We equip technology classes in the region's schools and will buy by tender a soldering kit for a small, bug-like robot that follows light. Pupils of ten and older build it and learn from it how sensing becomes motion.

1. 5,000 kits a year, at no more than EUR 15 each without the battery.
2. No processor and no programming. A pupil must be able to trace every signal from sensor to motor.
3. It heads for light or for shade, and at a dark patch ahead it either stops or dashes on. Pupils change both habits by hand, without soldering.
4. Pupils aim each light sensor by hand, anywhere from straight down to straight up. It stays where they leave it.
5. On a smooth table, in even light and with a fresh battery, it covers a metre in ten seconds or less. It never runs faster than 0.6 m/s.
6. It runs on one 9 V block, IEC 6LR61 (48.5 x 26.5 x 17.5 mm, snaps 12.7 mm apart), for 12 hours of lessons, a fifth of them spent halted. The battery is changed without tools.
7. Ready to run, it weighs at most 125 g and fits a storage tray of 140 x 110 x 70 mm with its sensors in any position.
8. It survives a hand leaning on its back with 30 N, and a finger pushing its controls fore or aft with 10 N.
9. Pupils have a soldering iron, side cutters and pliers, and four lessons of 45 minutes.
10. All parts and solder comply with RoHS.
11. Parts that break must be obtainable from more than one supplier.
12. The maker will be a small teaching-kit firm. It can pay for a few small moulds but no large tools, and has nobody to sort or match parts one by one.

## Design

## What the lessons leave room for

The battery weighs 46 g. Two small brushed motors of the common 130 frame weigh 20 g each. Of the 125 g, 39 g remain for everything else. Pupils have no screwdriver, so nothing is screwed. The load cases are 30 N down on the back and 10 N fore and aft at the switches.

## Rolling on the motor shafts

Such a motor is fast and weak: 0.35 mN·m at 3,000 rpm. With level shafts, a wheel must reach past the can's flat, 7.7 mm from the shaft. At 9 mm radius it would run at 2π × 9 × 50 = 2.8 m/s and push with 0.35/9 = 0.04 N. Gearboxes would cure that, but I reckon a pair would take about a third of the EUR 15. An upright shaft only spins on the spot.

So each shaft leans 45 degrees and stands on the floor through a round-tipped silicone cap, 3.8 mm across. It touches 1.9 × sin 45° = 1.34 mm from its axis. One turn covers 8.4 mm, 3,000 rpm gives 0.42 m/s, and the push is 0.35/1.34 = 0.26 N per side.

The winding is fine: 70 ohm and 15.5 mN·m/A. I estimate 0.25 mN·m per shaft for rolling and 0.11 for the motor's own friction, which takes about 1.65 V. At 3.0 V the shaft turns at (3.0 − 1.65)/0.0155 = 87 rad/s, or 0.12 m/s. At 7.4 V, the most the circuit gives, it reaches 0.50 m/s. Stall torque is then 1.5 mN·m. The caps should slip at about 0.6, so at that voltage a wall does not stall the motors.

A 30 N hand puts 15 N on each cap, 10.6 N of it across the shaft. The tip's centre is 15.8 mm from the bush: 10.6 × 15.8 = 168 N·mm, or 213 MPa in the 2 mm hardened shaft. Hardened steel yields above 800 MPa, so the shaft holds.

## A folded roof instead of a chassis plate

A steel plate of 100 x 70 x 1 mm would weigh 55 g, more than is left. A moulded chassis needs a large tool. A circuit board of that size would still need something to hold the motors at 45 degrees.

One strip of 2 mm steel, 15 mm wide and folded once to a right angle, does that by itself at 11 g. Each motor lies on a leg, its front face flush with the leg's end, 27 mm from the apex. The strip is laser-cut, bent on the brake, tumbled and zinc plated, with no tool of its own.

## Straps, feet and wings

Four nylon cable ties, 3.6 x 140 mm, replace screws. One tie at 40 N holds each motor to its leg. Under the hand's load the motor tries to slide along the leg with 10.6 N and to lift off it with as much. Of about 70 N of clamping, 59 N remain, and steel on steel at a friction of 0.2 then holds 12 N. That margin is thin and needs a pull test. Nylon also creeps: with a tenth of the clamping gone, only 10.5 N are held and the motor slips. Before release each leg must get a stop for its can.

Two more ties, drawn to only 10 N, hold the battery crosswise behind the motors. They are clamped under the motor ties, and their heads slide on the floor as the rear feet.

The tails stay on, as wings and trailing legs. If the upper tails stood square off the legs, the bug would be some 136 mm wide. Leaned 50 degrees back they span 98 mm, inside the tray.

## Three sensors in one chain

An amplifier with separate drivers would hide the signal from pupils. Instead, three phototransistors lie in series across the battery, and their two taps drive one NPN and one PNP Darlington transistor, each feeding a motor. In even light both taps sit near 4.5 V. Less about 1.4 V in the transistor and 0.07 V for the fuse, each motor gets 3.0 V. If one side sensor sees less light, both taps shift, one motor speeds up, the other slows, and the bug turns towards the light.

When the middle sensor darkens, the taps part. One slide switch exchanges them between the transistors, so the bug either halts or runs fast. A second slide switch cuts the supply.

Between the battery's red lead and that switch sits a resettable fuse. Without it a fresh block, at about 2 ohm, would drive some 4.5 A through a short. The fuse holds 0.25 A, just above the 0.22 A of two stalled motors, and trips at 0.5 A. Its own resistance, 3 ohm at most, takes 0.14 V at the cruising 47 mA, half of it from each motor. It lies flat beside the switches and lower than they are, out of a leaning hand's way.

Nobody can match sensors singly, so the side pair comes from one stock gain group and the middle one from the next. The pupil trims straight running by aim.

## Sensors that stay where a child leaves them

Bending leads alone would break them in time, and a friction screw needs a screwdriver. A moulded silicone grommet serves as the bearing. At the sides it is stretched over the 5 mm LED eyes, and a C-shaped sensor board turns stiffly in its groove. Pulling both grommets off with their boards and swapping them turns light seeking into shade seeking.

The middle grommet stands on edge in a notch of the main board, which squeezes it by a few tenths of a millimetre. A nylon sleeve fills its bore and turns freely on the eyes' series resistor, so the resistor's leads carry no aiming torque. Those leads, left long, become feelers.

## A board held in the vee

The motors' end plates form a right-angled vee. The main board, 22.8 mm wide there, rests in it by its lower edges. Four 0.8 mm copper wires, soldered to the motor tags, hold it down and carry the current. The 10 N push falls mostly on the two short ones: about 4.4 N over 2.05 mm, clamped at both ends, gives 90 MPa. Half-hard copper yields at about 180.

All parts are leaded, for beginners' hands. Both board types are FR4, etched, drilled and routed.

## Wires

Each sensor has a red and a black wire, 1.2 mm thick, hanging in a loop that lets it turn. They end in a row of six pads. The battery clip's leads arch over the battery to the board's rear edge.

## Building it and changing the battery

The pupil sets the motors on the bracket, pushes on the caps, lays the battery in place and draws all four ties tight before soldering anything to the motors. The board is filled separately: switches, transistors, fuse, eyes, then the sensors. It is laid in the vee, the four wires are fed through it into the tags and soldered, and the clip goes on last. To change the battery, unsnap the clip and push the block out sideways with a thumb. The motor ties stay tight.

## Check against the brief

1. Price: not costed, which must be done from quotes before release. Direct drive, ties, a bracket without a tool and sensors from stock gain groups serve it. The volume suits small moulds.
2. No processor: met.
3. Habits: met by the mode switch and by swapping the side sensors.
4. Aim: met by the middle sensor, which swings from 121 degrees below ahead to 105 above. Missed by the side sensors: they swing from 100 degrees below outward to 125 above, but their stalks lean 45 degrees forward, so they look that far ahead of straight down or straight up unless the pupil bends the leads once. Before release the eyes must be turned 45 degrees inward on a wider board head, with the stalks square to the swivel axes, so that one swing takes in straight down, obliquely ahead and straight up. Their room beside the middle sensor is to be checked, and steering towards light has to be tested with them. Only one side sensor at a time can lean right over the middle. Holding friction, estimated at 12 to 20 N·mm, is to be tested.
5. Speed: 0.12 m/s in even light and 0.50 m/s at most, met by calculation. The rolling torque is to be tested. With the battery down to 7 V the bug only creeps.
6. Running time: 0.8 × 47 + 0.2 × 12 = 40 mA, and 550/40 = 13.8 h. But 12 h take 480 of the 550 mAh, and below 2 × (1.65 + 1.4 + 0.07) = 6.2 V the bug stands still, with more than the other 70 unused. A miss is likely, so the rolling torque or the transistors' drop must come down. To be tested, as the last of the charge comes at low voltage. Tool-free change: not shown. The ties rub with up to 2 × 2π × 10 × 0.3 = 38 N, and if pupils' thumbs can't beat that, they must be drawn less.
7. Mass: nominally 100 g. The pieces add up to nearer 110 g, which is met. Size: about 123 x 98 x 63 mm with the middle sensor at its worst, met. Square side stalks raise the height to about 65 mm, which still fits.
8. Loads: met in shafts and wires, as above. Bracket: 15 × 36.8 = 552 N·mm, at most 77 MPa beside a hole, and DC01 yields from 140: met. Board: 30 × 22.8/4 = 171 N·mm, about 40 MPa between the pin holes, and FR4 bears 300: met. Motor slip: missed once the ties creep, until the legs get their stops. The motors' solder tags under the push, and the motors' bushes and thrust washers under the hand's load, are to be tested.
9. Tools: met. Building time, with over 50 joints, is to be tested.
10. RoHS: the solder is tin and copper only. Suppliers' declarations are needed for the rest.
11. Second sources: ties, switches and the fuse are common types. The finely wound motors, the Darlingtons and the phototransistors are to be confirmed.
12. Maker: met, with two small moulds and no sorting.

Some weak spots stay open. Steering gain is high, so uneven sensors make the bug veer until they are aimed; a resistor across each side sensor is to be tried. The side sensors' bare leads come close to each other when both lean inward, and bent ones can short the battery. The fuse should then trip, but a worn block may not drive it to 0.5 A, so these leads must get insulating sleeves. The fuse has to carry two stalled motors and still trip on a short, which is to be tested with fresh and with worn batteries. The clip's leads lie ahead of the fuse, and there only the block's own resistance limits the current. The fuse must move into the red lead, close to the clip. The model does not yet show the turned eyes: its side stalks still lean 45 degrees forward.

design.py (build123d, millimetres) builds the pieces and their assembly, and ends with product, the parts list, where each made piece names the folder of its shop programs. Its other words: bodies: what moves as one, the first standing still; joins: how the copies of a body hold; joints: a tree, each at 0 in the pose drawn; holds_by: the pair that keeps a setting, or hand, or load; stops: copies that meet at the end of a range; rolls: how it runs on the floor; cables: drawn only; order: each copy with the way it comes from, and how far; show: about six seconds of the product at work; along: threaded on before the wire is fixed; in_place: wound, tied or threaded where it sits; yearly: how many are made in a year; spec: the ratings, loads, sizes and flows of such a product; drives: what moves each axis. Part 1 of 2:

FILE: design.py
"""Light-following bug: three phototransistors steer two motors that stand on their own shafts."""

from math import acos, asin, atan, atan2, cos, degrees, hypot, radians, sin, sqrt, tan

from build123d import *


# Chassis sizes run from the bracket's outer apex: x to the robot's left, y to the rear, z up.
PITCH = 4  # nose up, standing on the caps and the battery ties' heads
SPLAY = 45  # each shaft from the vertical

# Angle bracket, 25 x 25 inside, cut from sheet and bent
BRACKET_LEG = 27
BRACKET_W = 15
BRACKET_T = 2
BRACKET_BEND_R, BRACKET_EDGE_R = 2, 0.3
BRACKET_HOLE = 4.2  # no screw goes in, so they are not countersunk
BRACKET_HOLES = (10.5, 20)  # from the apex

# Motor, 130 frame, bought as a unit: front face on z = 0, shaft toward +z
MOTOR_D = 20.4
MOTOR_FLATS = 15.4
MOTOR_L = 25
CAN_WALL = 0.5
CAN_EDGE_R = 0.9
CAN_SIDE_R = 1.1
BOSS_D = 6.2
BOSS_H = 2
BOSS_HOLE = 2.6
LANCE_L, LANCE_W, LANCE_DEEP, LANCE_AT = 2.8, 0.9, 0.7, 2.3  # a slot in each round side, where the wall is pushed in to stop a magnet
FACE_HOLE, FACE_HOLE_PITCH, FACE_HOLE_DEEP = 1.6, 12.4, 1.5  # screw holes in the front face, unused
SHAFT_D, SHAFT_CHAMFER = 2, 0.3
SHAFT_OUT, SHAFT_IN = 17.5, 5
RUN = 0.04  # play of the shaft in its bush
REAR_BOSS_H, PLATE_SEAM = 1.2, 0.15  # the end plate
TAG_R, TAG_TURN = 7.6, 10  # solder tags on the end plate
TAG_W, TAG_T, TAG_L = 1.8, 0.3, 3.6
TAG_EYE_W, TAG_EYE_L, TAG_EYE_AT = 1, 1.8, 2.2  # from the end plate
POST_W, POST_L, POST_H = 1.5, 2.6, 0.2  # plastic posts insulate the tags from the end plate

# Shaft cap, silicone of 60 Shore A
CAP_D = 3.8
CAP_L = 13.5
CAP_GAP = 5.7  # from the can's front face
CAP_BORE = 1.7  # stretched 18 % over the shaft, where it holds 12 N mm
CAP_EDGE_R, CAP_LEAD_IN = 0.5, 0.3

# Cable ties, 3.6 x 140. The motor ties are drawn to 40 N; the battery ties to 10 N, so that a thumb can push the battery out sideways.
TIE_W, TIE_T, TIE_EDGE_R = 3.6, 1.2, 0.3
TIE_TIP_W, TIE_TIP_T, TIE_TAPER = 1.3, 0.8, 24
TIE_BITE = 0.1  # each loop is drawn so far into what it squeezes
TOOTH_PITCH, TOOTH_DEEP, TOOTH_SPAN = 1.2, 0.25, 2.2
HEAD_W, HEAD_H, HEAD_NOSE, HEAD_HEEL, HEAD_R = 6.2, 4.6, 2.5, 3.9, 0.9
HEAD_SLOT_W, HEAD_SLOT_T, HEAD_SLOT_DEEP = 4.2, 1.7, 0.8  # the mouth round the tail
PAWL_T, PAWL_GAP, PAWL_DEEP = 0.9, 0.6, 1.2
STRAP_BENDS = {"over": 2, "link": 0.5, "bracket": 0.3, "shoulder": 2, "lift": 2, "bow": 50}  # inside radii
STRAP_BOW = 0.9  # the stiff strap bows between the battery's two upper edges, on which it bears
MOTOR_TIE_AT, MOTOR_TIE_SKEW = 14, 3  # from the apex, along the leg; the battery draws its rear side up
WING_ANGLE, WING_L = 40, 64  # the upper tails, from the motor's flat
WING_OFFSET = 3.3  # the tail passes the motor's axis at this distance
BATTERY_TIE_X = 11
SKID_ANGLE, SKID_L = 3, 44  # the trailing tails

# Battery, IEC 6LR61, and its snap clip
BATTERY_W, BATTERY_D, BATTERY_H, BATTERY_CASE, BATTERY_R = 26.5, 17.5, 48.5, 46.2, 2.2
RIM_W, RIM_R, RIM_DEEP = 1.5, 1, 0.6  # the case is rolled in over a plate at each end
SNAP_PITCH, STUD_D, SOCKET_D = 12.7, 5.8, 8.6
BATTERY_X, BATTERY_Z, BATTERY_TILT = -23.7, -10.4, 13
CLIP_GAP, CLIP_SEAM, CLIP_LAND = 2.8, 0.6, 0.5  # the cover stands so far off the case; the thickness and width of its welded rim
CLIP_CARD = 0.55  # the share of the cover's width that lies flat behind the snaps
CLIP_STATIONS = (0.8, 0.55, 0.3, 0)  # shares of the half width, from the rim to the crown
CLIP_ROWS = [  # x, half width, lift of the rim, and the skin's height at each station
    (-14.5, 2.6, 0, 0.6, 0.7, 0.7, 0.7),  # round end
    (-14, 4.5, 0, 0.7, 0.9, 1, 1),
    (-13, 6, 0, 0.9, 1.4, 1.7, 1.8),
    (-11.5, 7.1, 0, 1.2, 2.1, 2.7, 2.9),
    (-9.5, 7.5, 0, 1.7, 2.9, 3.5, 3.7),
    (-7.5, 7.6, 0, 2.2, 3.3, 3.9, 4.1),  # swell over the minus rivet
    (-5.5, 7.6, 0.1, 2.3, 3.3, 3.9, 4.1),
    (-3.5, 7.5, 0.1, 1.3, 2.3, 3.3, 3.8),
    (-1.5, 7.4, 0, 0.8, 1.7, 2.8, 3.4),  # pucker between the rivets
    (0.5, 7.4, 0, 1.1, 2.3, 3.2, 3.6),
    (2.5, 7.4, 0, 1.6, 2.7, 3.5, 3.9),
    (4.5, 7.3, 0, 1.9, 2.6, 3.5, 3.9),  # swell over the plus rivet, from which a fold runs to each shoulder
    (6.5, 7.1, 0, 1.3, 1.8, 3.2, 3.8),
    (8.2, 6.4, 0.1, 0.8, 1.4, 2.9, 3.5),
    (9.8, 5, 0.3, 1, 1.7, 2.7, 3.1),
    (11.4, 4.4, 0.7, 1.4, 1.9, 2.6, 2.8),  # waist, drawn in round the leads
    (12.9, 4.5, 1, 1.7, 2, 2.4, 2.6),
    (14.3, 5, 1.1, 1.8, 2, 2.3, 2.4),  # the mouth, between two pointed corners
]
CLIP_LEAD_Z, CLIP_LEAD_PITCH, CLIP_LEAD_BORE, CLIP_LEAD_JOIN = 1.2, 1.6, 1.5, 11  # the leads' ways in the cover
SNAP_H, RIVET_D, RIVET_L = 2.5, 3, 2

# Main board
PCB_T = 1.6
BOARD_W = 22.8
BOARD_REAR, BOARD_SHOULDER = 12.4, 7.9
HEAD_Y, BOARD_HEAD_R = -17.8, 15.3  # centre of the round head, over the middle swivel
BOARD_FRONT = -23.1
NOTCH_W, NOTCH_MOUTH, NOTCH_END_W = 5.6, 2.8, 2.6  # squeezes each dome of the middle grommet by 0.3 to 0.4
NOTCH_END, NOTCH_TIP = -12.4, -11.5  # its square end clears the rim of the middle sensor board
HORN_W = 1.6
LED_RECESS_W, ROUTER_R, NOTCH_END_R = 6.8, 0.5, 0.6
SWITCH_Y = {"power": 4.9, "mode": -5}
SWITCH_ROW, SWITCH_PITCH = 2.1, 2.5
WIRE_PAD_X, WIRE_PAD_Y = (2.1, 6, 10.4), -10.6
SUPPLY_PAD = (2.3, 10.6)
FUSE_AT = (-6.85, 5.7)  # midway between its holes, whose clipped leads clear the right motor's end plate
TRANSISTOR_X, TRANSISTOR_Y, TRANSISTOR_STAGGER = 8.2, -14.2, 0.3
AXLE_PAD_X = 5.1
HOLE_D = 0.9
LINK_D, LINK_HOLE = 0.8, 1.2  # four wires hold the board down on the motors; each can lean 0.7 toward its tag
LINK_PAST, LINK_POINT, TAG_SOLDER_D = 1, 0.2, 2.2  # beyond the tag's eye
DIODE_X, DIODE_PITCH, DIODE_PAD = 5.3, 6.6, (1.4, 2)  # a leaded freewheel diode lies on the underside over each motor

# Eyes and sensor swivels; the grommets are 40 Shore A
EYE_X, EYE_Y = 8.7, -24.2
GROMMET_D, GROMMET_T, GROMMET_LAND, GROMMET_SAG, GROMMET_EDGE_R = 12, 6, 0.4, 9, 0.6
GROMMET_BORE = 4.5  # stretched over a 5 mm LED or the sleeve
GROMMET_NECK = 7.6  # squeezed by the sensor board
SLEEVE_D, SLEEVE_BORE, SLEEVE_L = 5, 2.7, 5  # runs free on the resistor
RING_BORE, RING_GAP, RING_FLARE, RING_WEB, RING_TIP_R = 7.2, 6.2, 1.2, 7.7, 0.6
PAD_CIRCLE, PAD_STEP, LOBE_R, LOBE_BLEND = 7.3, 25, 1.5, 1
AIM = {"left": 46, "right": 41, "middle": 31}  # below the board's plane, as set by hand

# Electronic parts
LED_D, LED_L, LED_FLANGE_D, FLANGE_T, LEAD_PITCH, LEAD_D = 5, 8.6, 5.8, 1, 2.54, 0.5
LED_LEAD_L, LEAD_BEND_R = 4, 0.6
LED_PAD_W, LED_PAD_L, LED_PAD_AT = 1.6, 3.6, 2.4  # behind the flange
SENSOR_D, SENSOR_L, SENSOR_FLANGE_D = 3, 5.2, 3.8
FRAME_W, FRAME_H = {-1: 1.6, 1: 0.6}, 2.6  # lead frame in the clear lens
STALK_L, STALK_LEAN, STALK_JOIN = 15.3, 45, 0.55  # side stalks lean forward; the lead folds back to this share
TO92_D, TO92_H, TO92_FLAT, TO92_LIFT = 4.6, 4.6, 1.3, 3.8
TO92_MARK_D, TO92_MARK_DEEP, TO92_SEAM = 1.6, 0.2, 0.1  # the mould's ejector mark and parting line
TO92_PITCH, TO92_CRANK, TO92_SPLAY = 1.27, 0.9, (200, 90, -20)  # collector, base, emitter
SWITCH_L, SWITCH_W, SWITCH_H, SHELL_T = 9, 3.6, 3.6, 0.3
SHELL_NOTCH, CLAW_R, PIN_W, PIN_T, PIN_Z = 0.9, 0.7, 0.6, 0.3, 1.2
SLIDER_W, SLIDER_L, SLIDER_H, SLIDER_PLAY = 2.1, 3.9, 1.3, 0.1
LEVER_W, LEVER_H, LEVER_TRAVEL = 1.5, 2.2, 2
RESISTOR_D, RESISTOR_L, FEELER_D = 2.4, 6.3, 0.6  # size 0207
FUSE_W, FUSE_L, FUSE_T, FUSE_R = 7.4, 8, 3.1, 0.8  # it lies flat, lower than the switches
FUSE_PITCH, FUSE_GAP = 5.1, 1.3  # between its leads, and from its body to their holes
FEELER_R, FEELER_ANGLE, FEELER_RISE = 18, 69, 0.9
STUB = 1.3  # clipped leads stand out so far
SOLDER_D, SOLDER_H = 1.8, 0.7
PIN_SOLDER_D, PIN_SOLDER_H = 1.5, 0.25  # what rises on top round a part's pin
STRANDS_D, STRANDS_H = 0.5, 0.5  # a wire's clipped end
BEAD_D, BEAD_L = 1.3, 4.4  # solder on a folded lead
WIRE_D, CLIP_WIRE_D = 1.2, 1.4

# Sizes that follow
S, C = sin(radians(SPLAY)), cos(radians(SPLAY))
AXIS_UP = MOTOR_FLATS / 2  # the shaft above the leg
MOTOR_FACE = BRACKET_LEG  # each can is set flush with the end of its leg, and its tie centres it
MOTOR_SET = MOTOR_FACE - MOTOR_L
CAN_CENTRE = Vector(AXIS_UP, 0)
BOARD_Z = (BOARD_W / 2 * S - MOTOR_SET) / C  # its lower edges lie on the end plates
EYE_Z = BOARD_Z + (LEAD_PITCH - LEAD_D) / 2  # the LED's lower lead lies straight on the underside
LED_SEAT = EYE_Y + GROMMET_T / 2 + FLANGE_T
AXLE_Z = BOARD_Z - RESISTOR_D / 2
FOOT_Z = AXIS_UP * S - (MOTOR_FACE + CAP_GAP + CAP_L - CAP_D / 2) * C
APEX_Z = CAP_D / 2 - FOOT_Z * cos(radians(PITCH))
# Behind each motor the battery tie lies across can and leg, on their common tangent; the motor tie clamps it there, and the battery bears on the motor tie.
SEAT_SLOPE = asin(MOTOR_D / 2 / hypot(AXIS_UP + BRACKET_T, BRACKET_W / 2)) - atan2(BRACKET_W / 2, AXIS_UP + BRACKET_T)  # radians
SEAT_LEAN = atan(tan(SEAT_SLOPE) * S)  # seen from the side
CLAMP_AT = [MOTOR_TIE_AT - MOTOR_D / 2 * tan(radians(MOTOR_TIE_SKEW)) + edge * TIE_W / 2 for edge in (-1, 1)]  # the motor tie's edges, along the leg
CLAMP_TOP = (BATTERY_TIE_X + TIE_W / 2 - TIE_EDGE_R) / S - CLAMP_AT[0]  # where it leaves the battery tie, off the leg
CLAMP_Y = BRACKET_W / 2 + BRACKET_T * tan(SEAT_SLOPE) + TIE_T / cos(SEAT_LEAN)  # the battery tie's back, level with the leg's face
BATTERY_REST = Vector(CLAMP_Y + CLAMP_TOP * tan(SEAT_SLOPE) + TIE_T - TIE_BITE, (CLAMP_TOP - CLAMP_AT[1] + TIE_EDGE_R) * S)  # y, z
BATTERY_Y = BATTERY_REST.X + BATTERY_W / 2 / cos(radians(BATTERY_TILT)) + (BATTERY_Z - BATTERY_REST.Y) * tan(radians(BATTERY_TILT))
PAD_ANGLES = [PAD_STEP * (k - 1.5) for k in range(4)]
RING_PADS = [(PAD_CIRCLE * cos(radians(a)), PAD_CIRCLE * sin(radians(a))) for a in PAD_ANGLES]
CLIP_Z = BATTERY_CASE + CLIP_GAP
RIVETS = [(side * SNAP_PITCH / 2, 0, CLIP_Z) for side in (1, -1)]  # plus, minus
CLIP_LEADS = [  # red and black: from each rivet to the cover's mouth
    [(x, y, CLIP_Z + CLIP_LEAD_Z) for x, y in (*start, (CLIP_LEAD_JOIN, side * CLIP_LEAD_PITCH / 2), (CLIP_ROWS[-1][0], side * CLIP_LEAD_PITCH / 2))]
    for side, start in ((-1, [(SNAP_PITCH / 2, 0)]), (1, [(-SNAP_PITCH / 2, 0), (SNAP_PITCH / 2, (RIVET_D + CLIP_LEAD_PITCH) / 2 + 0.1)]))
]
UP, DOWN = (Align.CENTER, Align.CENTER, Align.MIN), (Align.CENTER, Align.CENTER, Align.MAX)

CHASSIS = Pos(0, 0, APEX_Z) * Rot(-PITCH, 0, 0)
LEG = Location(Plane((0, 0, 0), x_dir=(C, 0, S), z_dir=(S, 0, -C)))  # x off the left leg, z down it
MOTOR_ON_LEG = LEG * Pos(AXIS_UP, 0, MOTOR_FACE)
TAGS = [Rot(0, 0, turn - TAG_TURN) for turn in (0, 180)]  # front and rear tag of the left motor
TAG_EYES = [MOTOR_ON_LEG * tag * Pos(0, TAG_R, -MOTOR_L - TAG_EYE_AT) for tag in TAGS]
TAG_SEATS = [eye.position for eye in TAG_EYES]
MOTOR_PADS = [(side * seat.X, side * seat.Y) for side in (1, -1) for seat in TAG_SEATS]  # left front and rear, right rear and front
SWITCH_PINS = [(x, y) for x in (-SWITCH_ROW, SWITCH_ROW) for y in (-SWITCH_PITCH, 0, SWITCH_PITCH)]
TO92_LEADS = [Pos((k - 1) * TO92_PITCH, 0) * Rot(0, 0, turn) for k, turn in enumerate(TO92_SPLAY)]
WIRE_PADS = sorted((side * x, WIRE_PAD_Y) for side in (1, -1) for x in WIRE_PAD_X)
SUPPLY_PADS = [(side * SUPPLY_PAD[0], SUPPLY_PAD[1]) for side in (-1, 1)]
FUSE_PADS = [(FUSE_AT[0] + side * FUSE_PITCH / 2, FUSE_AT[1]) for side in (-1, 1)]
AXLE_PADS = [(side * AXLE_PAD_X, HEAD_Y) for side in (1, -1)]
TRANSISTOR_SEATS = [Pos(side * TRANSISTOR_X, TRANSISTOR_Y - side * TRANSISTOR_STAGGER) * Rot(0, 0, turn) for side, turn in ((1, 0), (-1, 180))]
TRANSISTOR_PADS = [[tuple((seat * lead * Pos(TO92_CRANK, 0)).position)[:2] for lead in TO92_LEADS] for seat in TRANSISTOR_SEATS]
SWITCH_PADS = {name: [(x, at + y) for x, y in SWITCH_PINS] for name, at in SWITCH_Y.items()}


def polar(length, angle):
    return Vector(length * cos(radians(angle)), length * sin(radians(angle)))


def bent_wire(points, d, radius):
    """Round wire through the points, with bends of that radius."""
    with BuildPart(mode=Mode.PRIVATE) as wire:
        with BuildLine() as path:
            FilletPolyline(*points, radius=radius) if len(points) > 2 else Line(*points)
        with BuildSketch(Plane(points[0], z_dir=Vector(points[1]) - Vector(points[0]))):
            Circle(d / 2)
        sweep(path=path.line)
    return wire.part


def strap(bends, thick=TIE_T):
    """Side view of a tie's strap, drawn taut round (centre, radius) bends: a positive radius turns left, the ends have none."""
    runs = []
    for (a, ra), (b, rb) in zip(bends, bends[1:]):
        span = Vector(b) - Vector(a)
        runs.append(degrees(atan2(span.Y, span.X) - asin((rb - ra) / span.length)))
    sides = []
    for off in (thick / 2, -thick / 2):
        edges = []
        for k, run in enumerate(runs):
            (a, ra), (b, rb) = bends[k], bends[k + 1]
            start, end = Vector(a) + polar(ra + off, run - 90), Vector(b) + polar(rb + off, run - 90)
            if k:
                edges.append(Edge.make_tangent_arc(edges[-1] @ 1, polar(1, runs[k - 1]), start))
            edges.append(Edge.make_line(start, end))
        sides.append(edges)
    ends = [Edge.make_line(sides[0][k] @ t, sides[1][k] @ t) for k, t in ((0, 0), (-1, 1))]
    return Face(Wire(sides[0] + sides[1] + ends))


def tie(entry, angle, length, bends, far_bends=None):
    """A closed tie: the strap leaves the head's heel, runs round the bends, and comes back through the head at entry as the tail.
    Where it twists, its edge at +z runs round far_bends."""
    entry = Vector(entry)
    head = Plane(entry, x_dir=polar(1, angle), z_dir=(0, 0, 1))  # x along the tail, y toward the heel
    root = head.from_local_coords((TIE_T / 2, HEAD_HEEL - 1, 0))
    near, far = ([(root, 0), *((centre, r + TIE_T / 2) for centre, r in edge), (entry + polar(1, angle), 0)] for edge in (bends, far_bends or bends))
    half, rim = TIE_W / 2, TIE_T - 2 * TIE_EDGE_R
    tail = [(TIE_T / 2, TIE_W, TIE_T), (length - TIE_TAPER, TIE_W, TIE_T), (length - TIE_TIP_W / 2, TIE_TIP_W, TIE_TIP_T), (length, TIE_TIP_W / 2, TIE_TIP_T / 2)]
    with BuildPart() as part:
        if far_bends:  # its edges are bevelled
            loft([Pos(0, 0, z) * strap(run, thick) for z, run, thick in ((-half, near, rim), (TIE_EDGE_R - half, near, TIE_T), (half - TIE_EDGE_R, far, TIE_T), (half, far, rim))], ruled=True)
        else:
            extrude(strap(near), half, both=True)
            fillet(part.faces().filter_by(Axis.Z).edges().filter_by(lambda edge: abs(edge.length - TIE_T) > 1e-6), TIE_EDGE_R)
        for at, width, thick in tail:
            with BuildSketch(Plane(entry, x_dir=head.z_dir, z_dir=head.x_dir).offset(at)):
                RectangleRounded(width, thick, TIE_EDGE_R * thick / TIE_T)
        loft(ruled=True)
        with BuildSketch(head):  # ratchet teeth on the strap's inner face
            with Locations(*[(HEAD_H + k * TOOTH_PITCH, TIE_T / 2) for k in range(1, int((length - TIE_TAPER - HEAD_H) / TOOTH_PITCH))]):
                Polygon((0, 0.1), (0, -TOOTH_DEEP), (0.9 * TOOTH_PITCH, 0.1), align=None)
        extrude(amount=TOOTH_SPAN / 2, both=True, mode=Mode.SUBTRACT)
        with BuildPart(head, mode=Mode.PRIVATE) as lock:
            with Locations((HEAD_H / 2, (HEAD_HEEL - HEAD_NOSE) / 2)):
                Box(HEAD_H, HEAD_NOSE + HEAD_HEEL, HEAD_W)
            fillet(lock.edges(), HEAD_R)
            with Locations((HEAD_H, 0)):
                Box(2 * HEAD_SLOT_DEEP, HEAD_SLOT_T, HEAD_SLOT_W, mode=Mode.SUBTRACT)
            with Locations((HEAD_H, (TIE_T + PAWL_GAP) / 2 + PAWL_T)):
                Box(2 * PAWL_DEEP, PAWL_GAP, TIE_W, mode=Mode.SUBTRACT)  # gap behind the pawl
        add(lock.part)
    return part.part


def make_bracket():
    with BuildPart() as bracket:
        with BuildSketch(Plane.XZ) as section:
            with Locations(Rot(0, 0, -90 - SPLAY)):
                Polygon((0, 0), (BRACKET_LEG, 0), (BRACKET_LEG, BRACKET_T), (BRACKET_T, BRACKET_T), (BRACKET_T, BRACKET_LEG), (0, BRACKET_LEG), align=None)
            fillet(section.vertices().sort_by(Axis.Y)[-2], BRACKET_BEND_R)
            fillet(section.vertices().sort_by(Axis.Y)[-1], BRACKET_BEND_R + BRACKET_T)
        extrude(amount=BRACKET_W / 2, both=True)
        fillet(bracket.faces().filter_by(Axis.Y).edges(), BRACKET_EDGE_R)
        for side in (0, 180):
            with Locations(*[Rot(0, 0, side) * LEG * Pos(0, 0, at) * Rot(0, 90, 0) for at in BRACKET_HOLES]):
                Hole(BRACKET_HOLE / 2, BRACKET_T + 1)
    return bracket.part


def can_outline(inset=0):
    with BuildSketch(mode=Mode.PRIVATE) as outline:
        Circle(MOTOR_D / 2 - inset)
        Rectangle(MOTOR_FLATS - 2 * inset, MOTOR_D, mode=Mode.INTERSECT)
        if not inset:
            fillet(outline.vertices(), CAN_SIDE_R)
    return outline.sketch


def make_motor_can():
    """The motor's fixed part: the closed case with its end plate, both bearings and the two solder tags."""
    with BuildPart() as can:
        extrude(can_outline(), -MOTOR_L)
        fillet(can.faces().sort_by(Axis.Z)[-1].edges(), CAN_EDGE_R)
        Cylinder(BOSS_D / 2, BOSS_H, align=UP)
        with Locations((0, 0, -MOTOR_L)):
            Cylinder(BOSS_D / 2, REAR_BOSS_H, align=DOWN)
        ends = can.faces().sort_by(Axis.Z)
        fillet(ends[0].edges() + ends[-1].edges(), CAN_WALL)
        with Locations((0, 0, BOSS_H)):
            CounterBoreHole((SHAFT_D + RUN) / 2, BOSS_HOLE / 2, CAN_WALL, BOSS_H + SHAFT_IN + RUN)
        with BuildSketch(*[Plane.XZ.offset(side * MOTOR_D / 2) for side in (1, -1)]):
            with Locations((0, -LANCE_AT)):
                SlotOverall(LANCE_L, LANCE_W)
        extrude(amount=LANCE_DEEP, both=True, mode=Mode.SUBTRACT)
        with GridLocations(0, FACE_HOLE_PITCH, 1, 2):
            Cylinder(FACE_HOLE / 2, FACE_HOLE_DEEP, align=DOWN, mode=Mode.SUBTRACT)
        with BuildSketch(Plane.XY.offset(-MOTOR_L)):  # the seam round the end plate
            add(can_outline(CAN_WALL))
            add(can_outline(CAN_WALL + PLATE_SEAM), mode=Mode.SUBTRACT)
        extrude(amount=PLATE_SEAM, mode=Mode.SUBTRACT)
        with Locations(*[tag * Pos(0, TAG_R, -MOTOR_L) for tag in TAGS]):
            Box(POST_W, POST_L, POST_H, align=DOWN)
            Box(TAG_T, TAG_W, TAG_L, align=DOWN)
        with BuildSketch(*[Plane(tag * Location(Plane.YZ)) for tag in TAGS]):
            with Locations((TAG_R, -MOTOR_L - TAG_EYE_AT)):
                SlotOverall(TAG_EYE_L, TAG_EYE_W, rotation=90)
        extrude(amount=TAG_T, both=True, mode=Mode.SUBTRACT)
    return can.part


def make_motor_shaft():
    with BuildPart() as shaft:
        with Locations((0, 0, SHAFT_OUT)):
            Cylinder(SHAFT_D / 2, SHAFT_OUT + SHAFT_IN, align=DOWN)
        chamfer(shaft.edges().filter_by(GeomType.CIRCLE), SHAFT_CHAMFER)
    return shaft.part


def make_shaft_cap():
    deep = SHAFT_OUT - CAP_GAP
    with BuildPart() as cap:
        with BuildSketch(Plane.XZ) as section:
            with BuildLine():
                Polyline((0, CAP_L), (0, deep), (CAP_BORE / 2, deep), (CAP_BORE / 2, CAP_LEAD_IN), (CAP_BORE / 2 + CAP_LEAD_IN, 0), (CAP_D / 2, 0), (CAP_D / 2, CAP_L - CAP_D / 2))
                RadiusArc((CAP_D / 2, CAP_L - CAP_D / 2), (0, CAP_L), -CAP_D / 2)
            make_face()
            fillet(section.vertices().group_by(Axis.Y)[0].sort_by(Axis.X)[-1], CAP_EDGE_R)
        revolve(axis=Axis.Z)
    return cap.part


def make_motor_tie():
    """Taut round the motor, the bracket's leg and the battery tie's strap: x off the leg, y rearward."""
    r, tail, can = STRAP_BENDS, 90 - WING_ANGLE, MOTOR_D / 2
    entry = CAN_CENTRE + polar(can - TIE_BITE, tail) + polar(WING_OFFSET, tail - 90)  # the head bears on the can
    corner, flat = r["bracket"] - BRACKET_T, AXIS_UP - CAN_SIDE_R
    shoulder = CAN_CENTRE + Vector(flat, -sqrt((can - CAN_SIDE_R) ** 2 - flat**2)) - polar(r["shoulder"] - CAN_SIDE_R, -degrees(acos(flat / (can - CAN_SIDE_R))) / 2)
    over, under = (Vector(off, CLAMP_Y + off * tan(SEAT_SLOPE)) + polar(radius, degrees(SEAT_SLOPE) - 90) for off, radius in ((CLAMP_TOP, r["over"]), (corner, r["bracket"])))
    gripped = [
        (CAN_CENTRE, can),
        (over, r["over"]),
        ((corner, under.Y), r["bracket"]),
        ((corner, r["bracket"] - BRACKET_W / 2), r["bracket"]),
        (CAN_CENTRE, can),
        (shoulder, r["shoulder"]),
    ]
    lift = (entry + polar(r["lift"], tail - 90), -r["lift"] - TIE_T / 2)
    return tie(entry, tail, WING_L, [*((centre, radius - TIE_BITE) for centre, radius in gripped), lift])


def battery_corner(rear, top):
    """Centre of a rounded edge of the battery, seen from the side."""
    return Vector(BATTERY_Y, BATTERY_Z) + polar(rear * (BATTERY_W / 2 - BATTERY_R), -BATTERY_TILT) + polar(top * (BATTERY_D / 2 - BATTERY_R), 90 - BATTERY_TILT)


def battery_tie_bends(x):
    """One edge of the left battery tie, at x: over the battery's four edges, and round the motor tie between the front two."""
    r, grip = STRAP_BENDS, BATTERY_R - TIE_BITE
    clamped = [Vector(CLAMP_Y + (x / S - along) * tan(SEAT_SLOPE), x - along / C) + polar(r["link"], -degrees(SEAT_LEAN)) for along in CLAMP_AT]
    return [
        (battery_corner(1, 1), grip),
        (battery_corner(0, 1) + polar(BATTERY_R + STRAP_BOW - r["bow"], 90 - BATTERY_TILT), r["bow"]),
        (battery_corner(-1, 1), grip),
        *((centre, r["link"]) for centre in clamped),
        (battery_corner(-1, -1), grip),
        (battery_corner(1, -1), grip),
    ]


def make_battery_tie():
    """Taut round the battery and the motor tie's strap, and twisted to lie flat under that: x rearward, y up. Its head slides on the floor."""
    heel = HEAD_H - HEAD_R
    entry = battery_corner(1, -1).X + BATTERY_R  # the head bears on the battery
    floor = ((entry + heel) * sin(radians(PITCH)) - APEX_Z) / cos(radians(PITCH))
    edges = [battery_tie_bends(BATTERY_TIE_X + edge * (TIE_W / 2 - TIE_EDGE_R)) for edge in (-1, 1)]
    return tie((entry, floor + HEAD_NOSE - heel * sin(radians(SKID_ANGLE))), SKID_ANGLE, SKID_L, *edges)


def make_mirrored_battery_tie():
    """The same tie on the right, twisted the other way."""
    with BuildPart() as right:
        mirror(make_battery_tie(), about=Plane.XY)
    return right.part


def make_battery():
    with BuildPart() as battery:
        with BuildSketch():
            RectangleRounded(BATTERY_W, BATTERY_D, BATTERY_R)
        extrude(amount=BATTERY_CASE)
        fillet(battery.faces().filter_by(Axis.Z).edges(), RIM_R)
        with BuildSketch(Plane.XY, Plane.XY.offset(BATTERY_CASE - RIM_DEEP)):
            RectangleRounded(BATTERY_W - 2 * RIM_W, BATTERY_D - 2 * RIM_W, BATTERY_R)
        extrude(amount=RIM_DEEP, mode=Mode.SUBTRACT)
        with Locations(*[(x, 0, BATTERY_CASE) for x, _, _ in RIVETS]):
            Cylinder(SOCKET_D / 2, RIM_DEEP, align=DOWN)  # lands under the terminals
    return battery.part


def make_battery_terminals():
    high = BATTERY_H - BATTERY_CASE
    with BuildPart() as terminals:
        with Locations((SNAP_PITCH / 2, 0, BATTERY_CASE + high / 2)):
            Cylinder(STUD_D / 2 - 0.25, high)  # plus: a stud with a neck
        with Locations((SNAP_PITCH / 2, 0, BATTERY_H - 0.6)):
            Cylinder(STUD_D / 2, 1.2)
        with BuildSketch(Plane.XY.offset(BATTERY_CASE)):
            with Locations((-SNAP_PITCH / 2, 0)):
                RegularPolygon(SOCKET_D / 2, 6)  # minus: a split socket, six-sided
                Circle(STUD_D / 2 + 0.1, mode=Mode.SUBTRACT)
        extrude(amount=high)
    return terminals.part


def make_clip_socket():
    """Grips the 9 V block's plus stud (IEC 60086)."""
    with BuildPart() as socket:
        with BuildSketch():
            RegularPolygon(SOCKET_D / 2, 6)
        extrude(amount=-SNAP_H)
        with Locations((0, 0, BATTERY_H - CLIP_Z)):
            Cylinder(STUD_D / 2, SNAP_H, align=DOWN, mode=Mode.SUBTRACT)
        Cylinder(RIVET_D / 2, RIVET_L, align=UP)
    return socket.part


def make_clip_stud():
    """Enters the 9 V block's minus socket (IEC 60086)."""
    with BuildPart() as stud:
        Cylinder(STUD_D / 2 + 0.1, SNAP_H, align=DOWN)
        fillet(stud.faces().sort_by(Axis.Z)[0].edges(), CLIP_SEAM)
        Cylinder(RIVET_D / 2, RIVET_L, align=UP)
    return stud.part


def clip_section(x, half, lift, *heights):
    """Across the pouch: flat behind the snaps, a welded rim at each side, and the loose skin between them."""
    inner, seam = half - CLIP_LAND, Vector(0, 0, CLIP_SEAM)
    flank = [(inner, lift + CLIP_SEAM), *((share * inner, z) for share, z in zip(CLIP_STATIONS, heights))]
    skin = [Vector(x, y, CLIP_Z + z) for y, z in flank + [(-y, z) for y, z in flank[-2::-1]]]
    back = [Vector(x, y, CLIP_Z + z) for y, z in ((-half, lift), (-CLIP_CARD * half, 0), (CLIP_CARD * half, 0), (half, lift))]
    rim = [skin[-1], back[0] + seam, *back, back[-1] + seam, skin[0]]
    return Face(Wire([Edge.make_spline(skin, parameters=list(range(len(skin)))), *(Edge.make_line(a, b) for a, b in zip(rim, rim[1:]))]))


def make_clip_cover():
    """A soft pouch, welded along its rim. It swells over the rivets, puckers between them, and is drawn in to a neck where the leads leave."""
    with BuildPart() as cover:
        loft([clip_section(*row) for row in CLIP_ROWS])
        for *inside, mouth in CLIP_LEADS:
            add(bent_wire([*inside, Vector(mouth) + Vector(1, 0, 0)], CLIP_LEAD_BORE, 3 * CLIP_WIRE_D), mode=Mode.SUBTRACT)
        with Locations(*[Vector(rivet) + Vector(0, 0, RIVET_L) for rivet in RIVETS]):
            Cylinder(RIVET_D / 2, 2 * RIVET_L, align=DOWN, mode=Mode.SUBTRACT)
    return cover.part


def main_board_outline():
    """A round head with a recess for each eye and a notch for the middle grommet, on a straight body."""
    side, rise = BOARD_W / 2, BOARD_REAR - BOARD_SHOULDER
    neck = HEAD_Y + sqrt(BOARD_HEAD_R**2 - side**2)
    tip = sqrt(BOARD_HEAD_R**2 - (BOARD_FRONT - HEAD_Y) ** 2)
    horn, inner, outer, step = NOTCH_MOUTH / 2 + HORN_W, EYE_X - LED_RECESS_W / 2, EYE_X + LED_RECESS_W / 2, LED_SEAT - FLANGE_T
    with BuildSketch(mode=Mode.PRIVATE) as outline:
        with BuildLine():
            RadiusArc((0, BOARD_REAR), (side, BOARD_SHOULDER), (side**2 + rise**2) / 2 / rise)
            Line((side, BOARD_SHOULDER), (side, neck))
            RadiusArc((side, neck), (tip, BOARD_FRONT), BOARD_HEAD_R)
            FilletPolyline((tip, BOARD_FRONT), (outer, step), (outer, LED_SEAT), (inner, LED_SEAT), (inner, step), (horn, BOARD_FRONT), radius=ROUTER_R)
            Line((horn, BOARD_FRONT), (NOTCH_MOUTH / 2, BOARD_FRONT))
            flank = ThreePointArc((NOTCH_MOUTH / 2, BOARD_FRONT), (NOTCH_W / 2, HEAD_Y), (NOTCH_END_W / 2, NOTCH_END))
            FilletPolyline(flank @ 1, (NOTCH_END_W / 2, NOTCH_TIP), (0, NOTCH_TIP), radius=NOTCH_END_R)
            mirror(about=Plane.YZ)
        make_face()
    return outline.sketch


def make_main_board():
    holes = [*WIRE_PADS, *SUPPLY_PADS, *FUSE_PADS, *AXLE_PADS, *sum(TRANSISTOR_PADS, []), *sum(SWITCH_PADS.values(), [])]
    with BuildPart() as board:
        extrude(main_board_outline(), PCB_T, dir=(0, 0, 1))
        with Locations(*holes):
            Hole(HOLE_D / 2)
        with Locations(*MOTOR_PADS):
            Hole(LINK_HOLE / 2)
    return board.part


def sensor_board_outline():
    """A C that snaps round the grommet's neck, with four pad lobes opposite its mouth."""
    with BuildSketch(mode=Mode.PRIVATE) as outline:
        Circle(GROMMET_D / 2)
        with Locations(*RING_PADS):
            Circle(LOBE_R)
        with BuildLine():
            ThreePointArc(polar(RING_WEB, PAD_ANGLES[0]), (RING_WEB, 0), polar(RING_WEB, PAD_ANGLES[-1]))
            Polyline(polar(RING_WEB, PAD_ANGLES[-1]), (0, 0), polar(RING_WEB, PAD_ANGLES[0]))
        make_face()
        offset(amount=LOBE_BLEND)
        offset(amount=-LOBE_BLEND)
        Circle(RING_BORE / 2, mode=Mode.SUBTRACT)
        Polygon((0, RING_GAP / 2), (-RING_BORE / 3, RING_GAP / 2), (-GROMMET_D / 2, RING_GAP / 2 + RING_FLARE), (-GROMMET_D / 2, -RING_GAP / 2 - RING_FLARE), (-RING_BORE / 3, -RING_GAP / 2), (0, -RING_GAP / 2), align=None, mode=Mode.SUBTRACT)  # flared mouth
        fillet(outline.vertices().group_by(Axis.X)[0], RING_TIP_R)
    return outline.sketch


def make_sensor_board():
    with BuildPart() as board:
        extrude(sensor_board_outline(), PCB_T, dir=(0, 0, 1))
        with Locations(*RING_PADS):
            Hole(HOLE_D / 2)
    return board.part


def make_grommet():
    """Two domes with a groove for a sensor board. In an eye the board turns stiffly in the groove; in the middle both turn in the main board's notch."""
    rim, bore = GROMMET_D / 2, GROMMET_BORE / 2
    with BuildPart() as grommet:
        with BuildSketch(Plane.XZ) as section:
            with BuildLine():
                Polyline((GROMMET_NECK / 2, 0), (GROMMET_NECK / 2, PCB_T / 2), (rim, PCB_T / 2), (rim, PCB_T / 2 + GROMMET_LAND))
                RadiusArc((rim, PCB_T / 2 + GROMMET_LAND), (bore + 0.1, GROMMET_T / 2), -GROMMET_SAG)
                Polyline((bore + 0.1, GROMMET_T / 2), (bore, GROMMET_T / 2 - 0.2), (bore, 0))
                mirror(about=Plane.XZ)
            make_face()
            lips = section.vertices().group_by(Axis.X)[-1].sort_by(Axis.Y)
            fillet([lips[0], lips[-1]], GROMMET_EDGE_R)
        revolve(axis=Axis.Z)
    return grommet.part


def make_axle_sleeve():
    """Fills the middle grommet as an LED fills an eye, and turns on the resistor, whose leads so carry no torque."""
    with BuildPart() as sleeve:
        Cylinder(SLEEVE_D / 2, SLEEVE_L)
        Hole(SLEEVE_BORE / 2)
    return sleeve.part


def lens(d, length, flange):
    with BuildPart(mode=Mode.PRIVATE) as body:
        with BuildSketch(Plane.XZ):
            with BuildLine():
                Polyline((0, length), (0, 0), (flange / 2, 0), (flange / 2, FLANGE_T), (d / 2, FLANGE_T), (d / 2, length - d / 2))
                RadiusArc((d / 2, length - d / 2), (0, length), -d / 2)
            make_face()
        revolve(axis=Axis.Z)
    return body.part


def make_led():
    with BuildPart() as led:
        add(lens(LED_D, LED_L, LED_FLANGE_D))
    return led.part


def make_led_leads():  # in one piece with their solder
    """Astride the main board: the upper lead is pinched down onto it."""
    under, half = (LEAD_D - LEAD_PITCH) / 2, LEAD_D / 2
    over = under + PCB_T
    with BuildPart() as leads:
        with BuildSketch(Plane.YZ):
            Polygon((LEAD_PITCH / 2 - half, 0), (over, -1), (over, -LED_LEAD_L), (over + LEAD_D, -LED_LEAD_L), (over + LEAD_D, -1), (LEAD_PITCH / 2 + half, 0), align=None)
            with Locations((under, 0)):
                Rectangle(LEAD_D, LED_LEAD_L, align=(Align.MAX, Align.MAX))
        extrude(amount=half, both=True)
        for face, outward in ((over, 1), (under, -1)):
            with BuildSketch(Plane((0, face, -LED_PAD_AT), x_dir=(0, 0, 1), z_dir=(0, outward, 0))):
                SlotOverall(LED_PAD_L, LED_PAD_W)
            extrude(amount=LEAD_D * 0.8, taper=40)  # solder
    return leads.part


def sensor_seat(lean):
    """Where the phototransistor stands, on its sensor board."""
    return Pos(RING_PADS[0][0], 0, PCB_T / 2) * Rot(0, 90 - lean, 0) * Pos(0, 0, STALK_L)


def lead_frame(side):
    """What the lens holds of a lead: the chip's anvil on the collector (-1), the post on the emitter (1)."""
    with BuildPart(mode=Mode.PRIVATE) as frame:
        with Locations((0, side * (LEAD_PITCH - FRAME_W[side]) / 2, 0)):
            Box(LEAD_D, FRAME_W[side], FRAME_H, align=UP)
    return frame.part


def make_phototransistor():
    with BuildPart() as sensor:
        add(lens(SENSOR_D, SENSOR_L, SENSOR_FLANGE_D))
        with Locations((0, -SENSOR_D / 2 - 0.1)):
            Box(SENSOR_D, SENSOR_D, FLANGE_T, align=(Align.CENTER, Align.MAX, Align.MIN), mode=Mode.SUBTRACT)  # a flat marks the collector
        add([lead_frame(side) for side in FRAME_W], mode=Mode.SUBTRACT)
    return sensor.part


def make_middle_phototransistor():
    """The same case, from the next gain group."""
    return make_phototransistor()


def sensor_lead(lean, side):  # in one piece with its bead of solder
    """It passes through its pad, folds back and is soldered to itself. It stays soft enough to be bent for fine aim."""
    seat, up = sensor_seat(lean), Vector(0, 0, PCB_T / 2 + SOLDER_H + LEAD_D)
    pad = Vector(*RING_PADS[0 if side < 0 else -1], PCB_T / 2)
    foot, knee = (seat * Pos(0, side * (LEAD_PITCH - FRAME_W[1]) / 2, 0)).position, (seat * Pos(0, side * LEAD_PITCH / 2, -1)).position
    join, out = pad + (knee - pad) * STALK_JOIN, Vector(knee.X - pad.X, knee.Y - pad.Y).normalized()
    back = [pad - up, pad - up * 0.8 + out * (LOBE_R + 1)] if lean else [pad - up]
    bead = Plane(join - Vector(0, 0, LEAD_D / 2), x_dir=knee - pad, z_dir=(knee - pad).cross(up))
    with BuildPart() as lead:
        add(bent_wire([join, pad + up, *back, join - Vector(0, 0, LEAD_D + 0.1)], LEAD_D, 0.35))
        add(bent_wire([join, knee, foot], LEAD_D, LEAD_BEND_R))
        with BuildSketch(bead):
            with BuildLine():
                Polyline((-BEAD_L / 2, 0.2), (-BEAD_L / 2, 0), (BEAD_L / 2, 0), (BEAD_L / 2, 0.2))
                ThreePointArc((BEAD_L / 2, 0.2), (0, BEAD_D / 2), (-BEAD_L / 2, 0.2))
            make_face()
        revolve(axis=Axis(bead.origin, bead.x_dir))
        add(seat * lead_frame(side))
    return lead.part


def make_side_collector_lead():
    return sensor_lead(STALK_LEAN, -1)


def make_side_emitter_lead():
    return sensor_lead(STALK_LEAN, 1)


def make_middle_collector_lead():
    return sensor_lead(0, -1)


def make_middle_emitter_lead():
    return sensor_lead(0, 1)


def make_transistor():
    """TO-92, flat toward -y, standing on its leads above z = 0."""
    with BuildPart() as case:
        with BuildSketch(Plane.XY.offset(TO92_LIFT)):
            Circle(TO92_D / 2)
            Rectangle(TO92_D, TO92_D, align=(Align.CENTER, Align.MAX), mode=Mode.SUBTRACT)
            Rectangle(TO92_D, TO92_FLAT, align=(Align.CENTER, Align.MAX))
        extrude(amount=TO92_H)
        fillet(case.faces().sort_by(Axis.Z)[-1].edges(), 0.2)
        with Locations((0, -TO92_SEAM, TO92_LIFT + TO92_H)):
            Box(TO92_D, TO92_SEAM, 2 * TO92_SEAM, mode=Mode.SUBTRACT)
        with Locations(Location((0, TO92_D / 2, TO92_LIFT + TO92_H / 2), (90, 0, 0))):
            Cylinder(TO92_MARK_D / 2, 2 * TO92_MARK_DEEP, mode=Mode.SUBTRACT)
    return case.part


def make_transistor_lead():
    """Cranked toward +x, from the case to its hole."""
    with BuildPart() as lead:
        add(bent_wire([(0, 0, TO92_LIFT), (0, 0, TO92_LIFT - LEAD_BEND_R), (TO92_CRANK, 0, LEAD_BEND_R), (TO92_CRANK, 0, -PCB_T - STUB)], LEAD_D, LEAD_BEND_R))
    return lead.part


def make_switch_base():
    with BuildPart() as base:
        Box(SWITCH_W, SWITCH_L - 2 * SHELL_T, SWITCH_H - SHELL_T, align=UP)
        with Locations((0, 0, SWITCH_H - SHELL_T)):
            Box(SLIDER_W + SLIDER_PLAY, SLIDER_L + LEVER_TRAVEL + SLIDER_PLAY, SLIDER_H + SLIDER_PLAY, align=DOWN, mode=Mode.SUBTRACT)
        with Locations(*[(x, y, PIN_Z) for x, y in SWITCH_PINS]):
            Box(2 * PIN_W, PIN_W, PIN_T, mode=Mode.SUBTRACT)
    return base.part


def make_switch_frame():
    with BuildPart() as frame:
        with Locations((0, 0, SWITCH_H)):
            Box(SWITCH_W, SWITCH_L, SWITCH_H - PIN_Z, align=DOWN)
        fillet(frame.edges().filter_by(Axis.X).group_by(Axis.Z)[-1], SHELL_T)
        Box(SWITCH_W, SWITCH_L - 2 * SHELL_T, SWITCH_H - SHELL_T, align=UP, mode=Mode.SUBTRACT)
        with Locations((0, 0, SWITCH_H)):
            Box(LEVER_W + 2 * SLIDER_PLAY, LEVER_W + LEVER_TRAVEL, 2 * SHELL_T, mode=Mode.SUBTRACT)
            with GridLocations(SWITCH_W, SWITCH_L, 2, 2):
                Box(2 * SHELL_NOTCH, 2 * SHELL_NOTCH, 2 * SHELL_NOTCH, mode=Mode.SUBTRACT)  # the end flaps hang on narrow necks
        with Locations(Location((0, 0, PIN_Z), (90, 0, 0))):
            Cylinder(CLAW_R, SWITCH_L, mode=Mode.SUBTRACT)
    return frame.part


def make_switch_pins():
    """They leave the base's sides and bend down through the board."""
    inner, outer, root = SWITCH_ROW - PIN_T / 2, SWITCH_ROW + PIN_T / 2, SWITCH_ROW - PIN_W
    low, high, end = PIN_Z - PIN_T / 2, PIN_Z + PIN_T / 2, -PCB_T - STUB
    with BuildPart() as pins:
        with BuildSketch(*[Plane.XZ.offset(y) for y in (-SWITCH_PITCH, 0, SWITCH_PITCH)]):
            Polygon((root, low), (inner, low), (inner, end), (outer, end), (outer, high), (root, high), align=None)
        extrude(amount=PIN_W / 2, both=True)
        mirror(about=Plane.YZ)
    return pins.part

def make_switch_lever():
    with BuildPart() as lever:
        with Locations((0, LEVER_TRAVEL / 2, SWITCH_H - SHELL_T - SLIDER_PLAY / 2)):
            Box(LEVER_W, LEVER_W, LEVER_H + SHELL_T, align=UP)
            fillet(lever.faces().sort_by(Axis.Z)[-1].edges(), LEVER_W / 5)
            Box(SLIDER_W, SLIDER_L, SLIDER_H, align=DOWN)
    return lever.part


def make_fuse():
    """Lies on z = 0, ahead of its holes."""
    with BuildPart() as fuse:
        with Locations((0, -FUSE_GAP, 0)):
            Box(FUSE_W, FUSE_L, FUSE_T, align=(Align.CENTER, Align.MAX, Align.MIN))
        fillet(fuse.edges().filter_by(Axis.Z), FUSE_R)
    return fuse.part


def make_fuse_lead():
    """From the body's rear end, bent down through the board."""
    with BuildPart() as lead:
        add(bent_wire([(0, -FUSE_GAP, FUSE_T / 2), (0, 0, FUSE_T / 2), (0, 0, -PCB_T - STUB)], LEAD_D, LEAD_BEND_R))
    return lead.part


def make_resistor():
    with BuildPart() as resistor:
        with Locations(Rot(0, 90, 0)):
            Cylinder(RESISTOR_D / 2, RESISTOR_L)
        fillet(resistor.edges().filter_by(GeomType.CIRCLE), RESISTOR_D / 4)
    return resistor.part


def make_resistor_lead():
    """Bent up through the board, left long and curved outward as a feeler."""
    top = RESISTOR_D / 2 + PCB_T + FEELER_RISE
    with BuildPart() as lead:
        with BuildLine(Plane.XZ) as path:
            FilletPolyline((RESISTOR_L / 2, 0), (AXLE_PAD_X, 0), (AXLE_PAD_X, top), radius=LEAD_BEND_R)
            JernArc((AXLE_PAD_X, top), (0, 1), FEELER_R, -FEELER_ANGLE)
        with BuildSketch(Plane.YZ.offset(RESISTOR_L / 2)):
            Circle(FEELER_D / 2)
        sweep(path=path.line)
    return lead.part


def motor_link(seat):
    """A straight wire, fed down through the seated board and the tag's eye while it is still long; then it is soldered to both and clipped."""
    with BuildPart() as link:
        with Locations((0, 0, -LINK_PAST)):
            Cylinder(LINK_D / 2, LINK_PAST + BOARD_Z + PCB_T + STUB - seat.Z, align=UP)
        chamfer(link.faces().sort_by(Axis.Z)[0].edges(), LINK_POINT)
    return link.part


def make_short_motor_link():
    return motor_link(TAG_SEATS[0])


def make_long_motor_link():
    return motor_link(TAG_SEATS[1])


def make_tag_solder():
    """A bead round a link and the eye of its tag."""
    with BuildPart() as bead:
        Sphere(TAG_SOLDER_D / 2)
        Cylinder((LINK_D + RUN) / 2, TAG_SOLDER_D, mode=Mode.SUBTRACT)
        with BuildSketch(Plane(Location((0, 0, 0), TAG_EYES[0].orientation) * Rot(0, 90, 0))):
            Rectangle(2 * TAG_SOLDER_D, TAG_W)
            SlotOverall(TAG_EYE_L, TAG_EYE_W, mode=Mode.SUBTRACT)
        extrude(amount=TAG_T / 2, both=True, mode=Mode.SUBTRACT)
    return bead.part


def solder_joint(lead, hole=HOLE_D, d=SOLDER_D, rise=SOLDER_H):
    """Fills a plated hole round a lead, in a board that lies on z = 0, with a fillet on both faces."""
    core, tip, barrel, top = (lead + RUN) / 2 if lead else 0, max(lead, LEAD_D) / 2 + 0.12, (hole - RUN) / 2, PCB_T + rise
    with BuildPart(mode=Mode.PRIVATE) as joint:
        with BuildSketch(Plane.XZ):
            Polygon((core, -SOLDER_H), (tip, -SOLDER_H), (d / 2, -0.1), (d / 2, 0), (barrel, 0), (barrel, PCB_T), (d / 2, PCB_T), (d / 2, PCB_T + 0.1), (tip, top), (core, top), align=None)
        revolve(axis=Axis.Z)
    return joint.part


def make_lead_solder():
    return solder_joint(LEAD_D)


def make_axle_solder():
    return solder_joint(FEELER_D)


def make_link_solder():
    return solder_joint(LINK_D, LINK_HOLE)


def make_transistor_solder():
    return solder_joint(LEAD_D, d=PIN_SOLDER_D, rise=PIN_SOLDER_H)


def make_switch_solder():
    """Round a flat pin; the switch's base stands on the board toward -x."""
    with BuildPart() as joint:
        add(solder_joint(0, d=PIN_SOLDER_D, rise=PIN_SOLDER_H))
        Box(PIN_T, PIN_W, 3 * PCB_T, mode=Mode.SUBTRACT)
        with Locations((SWITCH_W / 2 - SWITCH_ROW, 0, PCB_T)):
            Box(SWITCH_W, SWITCH_L, SWITCH_H, align=(Align.MAX, Align.CENTER, Align.MIN), mode=Mode.SUBTRACT)
    return joint.part


def make_wire_solder():  # with the wire's strands in it
    with BuildPart() as joint:
        add(solder_joint(0))
        with Locations((0, 0, PCB_T + SOLDER_H)):
            Cylinder(STRANDS_D / 2, STRANDS_H, align=UP)
    return joint.part


# Places
SIDES = [CHASSIS, CHASSIS * Rot(0, 0, 180)]  # left, right
MOTORS = [side * MOTOR_ON_LEG for side in SIDES]
BOARD = CHASSIS * Pos(0, 0, BOARD_Z)
BOARD_TOP = BOARD * Pos(0, 0, PCB_T)
EYES = [CHASSIS * Pos(side * EYE_X, EYE_Y, EYE_Z) * Rot(90, 0, 0) for side in (1, -1)]  # z looks ahead
AXLE = CHASSIS * Pos(0, HEAD_Y, AXLE_Z)
HUBS = [*EYES, AXLE * Location(Plane((0, 0, 0), x_dir=(0, -1, 0), z_dir=(-1, 0, 0)))]
RINGS = [hub * Rot(0, 0, aim) * Pos(0, 0, -PCB_T / 2) for hub, aim in zip(HUBS, (-AIM["left"], 180 + AIM["right"], -AIM["middle"]))]
LEDS = [eye * Pos(0, 0, -GROMMET_T / 2 - FLANGE_T) for eye in EYES]
TRANSISTORS = [BOARD_TOP * seat for seat in TRANSISTOR_SEATS]
SWITCHES = [BOARD_TOP * Pos(0, y) for y in SWITCH_Y.values()]
BATTERY = CHASSIS * Pos(BATTERY_X, BATTERY_Y, BATTERY_Z) * Rot(-BATTERY_TILT, 0, 0) * Location(Plane.YZ)
MOTOR_TIES = [CHASSIS * Location(Plane((side * MOTOR_TIE_AT * S, 0, -MOTOR_TIE_AT * C), x_dir=(side * C, 0, S), z_dir=(-S, 0, side * C))) * Rot(side * MOTOR_TIE_SKEW, 0, 0) for side in (1, -1)]
BATTERY_TIES = [CHASSIS * Location(Plane.YZ.offset(side * BATTERY_TIE_X)) for side in (1, -1)]
RING_WIRES = [ring * Pos(*RING_PADS[pad], PCB_T / 2) * Rot(180 * ((k, pad) == (2, 1)), 0, 0) * Pos(0, 0, -PCB_T / 2) for k, ring in enumerate(RINGS) for pad in (1, 2)]  # the middle red wire comes from the other face


def point(x, y, z):
    """A point of the chassis, where it stands."""
    return list((CHASSIS * Pos(x, y, z)).position)


def way(place, x, y, z):
    return list((place * Pos(x, y, z)).position - place.position)


def copies(name, *numbers):
    return [f"{name}-{n}" for n in numbers]


def wire(d, finish, start, loop, pad):
    """From the start's (body, point, direction) entries through the loop's chassis points, and up into a pad of the main board."""
    points = [start[-1][1], *(point(*p) for p in loop), point(*pad, BOARD_Z - SOLDER_H)]
    between = [["frame", b, list((Vector(c) - Vector(a)).normalized())] for a, b, c in zip(points, points[1:], points[2:])]
    return {"d": d, "finish": finish, "through": [*start, *between, ["frame", points[-1], way(CHASSIS, 0, 0, 1)]]}


def ring_pad(k, pad, face):
    """The start of a wire at a sensor board's pad, on its upper (1) or lower (-1) face."""
    at = RINGS[k] * Pos(*RING_PADS[pad], PCB_T / 2 + face * (PCB_T / 2 + SOLDER_H))
    return [[SWIVELS[k], list(at.position), way(RINGS[k], 1, 0, face * (0.3 if k == 2 else 1))]]


def clip_lead(k):
    """The start of a battery lead: from the rivet of its snap to the pouch's mouth."""
    rivet, *spots = map(Vector, CLIP_LEADS[k])
    start = rivet + (spots[0] - rivet).normalized() * RIVET_D / 2
    return [["frame", list((BATTERY * Pos(spot)).position), way(BATTERY, 1, 0, 0)] for spot in (start, *spots)]


def sensor_solder(k):
    return copies("Lead solder", 2 * k - 1, 2 * k) + copies("Wire solder", 2 * k - 1, 2 * k)


def sensor_parts(k):
    """Sensor board k with all that is soldered to it: 1 left, 2 right, 3 middle."""
    return [f"Sensor board-{k}", LENSES[k - 1], *STALKS[k - 1], *sensor_solder(k)]


def sensor_steps(k):
    """The board is soldered first; then its grommet, still empty, is pinched into the C."""
    return [
        {"put": [f"Sensor board-{k}"]},
        {"put": [LENSES[k - 1], *STALKS[k - 1]], "from": way(RINGS[k - 1], 1, 0, k < 3), "travel": 12},  # the leads are threaded straight, then folded
        {"put": sensor_solder(k), "in_place": "poured"},  # melted in with an iron
        {"put": [f"Grommet-{k}"], "from": way(RINGS[k - 1], -1, 0, 0), "travel": 14},
    ]


SWIVELS = ["left sensor", "right sensor", "middle sensor"]
LENSES = ["Phototransistor-1", "Phototransistor-2", "Middle phototransistor-1"]
BATTERY_STRAPS = ["Battery tie-1", "Mirrored battery tie-1"]
TRANSISTOR_LEADS = copies("PNP transistor lead", 1, 2, 3) + copies("NPN transistor lead", 1, 2, 3)
STALKS = [[f"{kind} {pole} lead-{n}" for pole in ("collector", "emitter")] for kind, n in (("Side", 1), ("Side", 2), ("Middle", 1))]
LINKS = ["Short motor link-1", "Long motor link-1", "Short motor link-2", "Long motor link-2"]
MOTOR = "brushed DC motor, 130 frame, fine winding, 9 V, 30 mA, 4200 rpm"  # 20 g, 70 ohm, 15.5 mN m/A
CELL = "9 V battery 6LR61 alkaline, 0.55 Ah"
CLIP = "snap clip for a 9 V block, soft cover, with red and black leads"
SWITCH = "slide switch DPDT, 9 x 3.6, 2 mm travel, 0.3 A"
EYE = "two-colour LED 5 mm, red and blue, two leads, diffused, 20 mA"
SENSORS = {  # stock gain groups, the middle one about 1.6 times the pair's; the builder trims straight running by their aim
    "Side": "phototransistor 3 mm SFH309-4, clear, 12 degrees",
    "Middle": "phototransistor 3 mm SFH309-5, clear, 12 degrees",
}
RESISTOR = "carbon film resistor 0207, 150 ohm, 0.25 W, copper-clad steel leads"
FUSE = "resettable fuse PTC, holds 0.25 A, trips at 0.5 A, radial leads 5.1 apart"
TIE = "cable tie 3.6 x 140, red nylon, tail left on, 180 N"
LINK_WIRE = "tinned copper wire 0.8 mm, half hard"
SOLDER = "solder Sn99Cu1"  # tin and copper only, to RoHS
RED, BLACK, TIN = "#e0161c plastic", "black plastic", "#d8d8d4 tin"


def bought(name, material, finish, grams, **more):
    return {"bought": name, "material": material, "finish": finish, "grams": grams, **more}


if __name__ == "__main__":
    can, shaft, cap, motor_tie = make_motor_can(), make_motor_shaft(), make_shaft_cap(), make_motor_tie()
    ring, grommet, led, led_leads = make_sensor_board(), make_grommet(), make_led(), make_led_leads()
    sensor, collector, emitter = make_phototransistor(), make_side_collector_lead(), make_side_emitter_lead()
    transistor, transistor_lead, feeler, fuse_lead = make_transistor(), make_transistor_lead(), make_resistor_lead(), make_fuse_lead()
    switch_base, switch_frame, switch_pins, lever = make_switch_base(), make_switch_frame(), make_switch_pins(), make_switch_lever()
    short_link, long_link = make_short_motor_link(), make_long_motor_link()
    lead_solder, axle_solder, link_solder, wire_solder = make_lead_solder(), make_axle_solder(), make_link_solder(), make_wire_solder()
    tag_solder, transistor_solder, switch_solder = make_tag_solder(), make_transistor_solder(), make_switch_solder()
    assembly = Compound(children=[
        CHASSIS * make_bracket(),  # Bracket-1
        *[place * can for place in MOTORS],  # Motor can
        *[place * shaft for place in MOTORS],  # Motor shaft
        *[place * Pos(0, 0, CAP_GAP) * cap for place in MOTORS],  # Shaft cap
        *[place * motor_tie for place in MOTOR_TIES],  # Motor tie
        BATTERY_TIES[0] * make_battery_tie(),  # Battery tie-1
        BATTERY_TIES[1] * make_mirrored_battery_tie(),  # Mirrored battery tie-1
        BATTERY * make_battery(),  # Battery-1
        BATTERY * make_battery_terminals(),  # Battery terminals-1
        BATTERY * Pos(RIVETS[0]) * make_clip_socket(),  # Clip socket-1
        BATTERY * Pos(RIVETS[1]) * make_clip_stud(),  # Clip stud-1
        BATTERY * make_clip_cover(),  # Clip cover-1
        BOARD * make_main_board(),  # Main board-1
        *[side * Pos(TAG_SEATS[0]) * short_link for side in SIDES],  # Short motor link
        *[side * Pos(TAG_SEATS[1]) * long_link for side in SIDES],  # Long motor link
        *[place * switch_base for place in SWITCHES],  # Switch base
        *[place * switch_frame for place in SWITCHES],  # Switch frame
        *[place * switch_pins for place in SWITCHES],  # Switch pins
        *[place * lever for place in SWITCHES],  # Switch lever
        TRANSISTORS[0] * transistor,  # PNP transistor-1
        *[TRANSISTORS[0] * place * transistor_lead for place in TO92_LEADS],  # PNP transistor lead
        TRANSISTORS[1] * transistor,  # NPN transistor-1
        *[TRANSISTORS[1] * place * transistor_lead for place in TO92_LEADS],  # NPN transistor lead
        BOARD_TOP * Pos(*FUSE_AT) * make_fuse(),  # Fuse-1
        *[BOARD_TOP * Pos(*pad) * fuse_lead for pad in FUSE_PADS],  # Fuse lead
        *[place * led for place in LEDS],  # Eye LED
        *[place * led_leads for place in LEDS],  # Eye LED leads
        AXLE * make_resistor(),  # Resistor-1
        *[AXLE * Rot(0, 0, turn) * feeler for turn in (0, 180)],  # Resistor lead
        HUBS[2] * make_axle_sleeve(),  # Axle sleeve-1
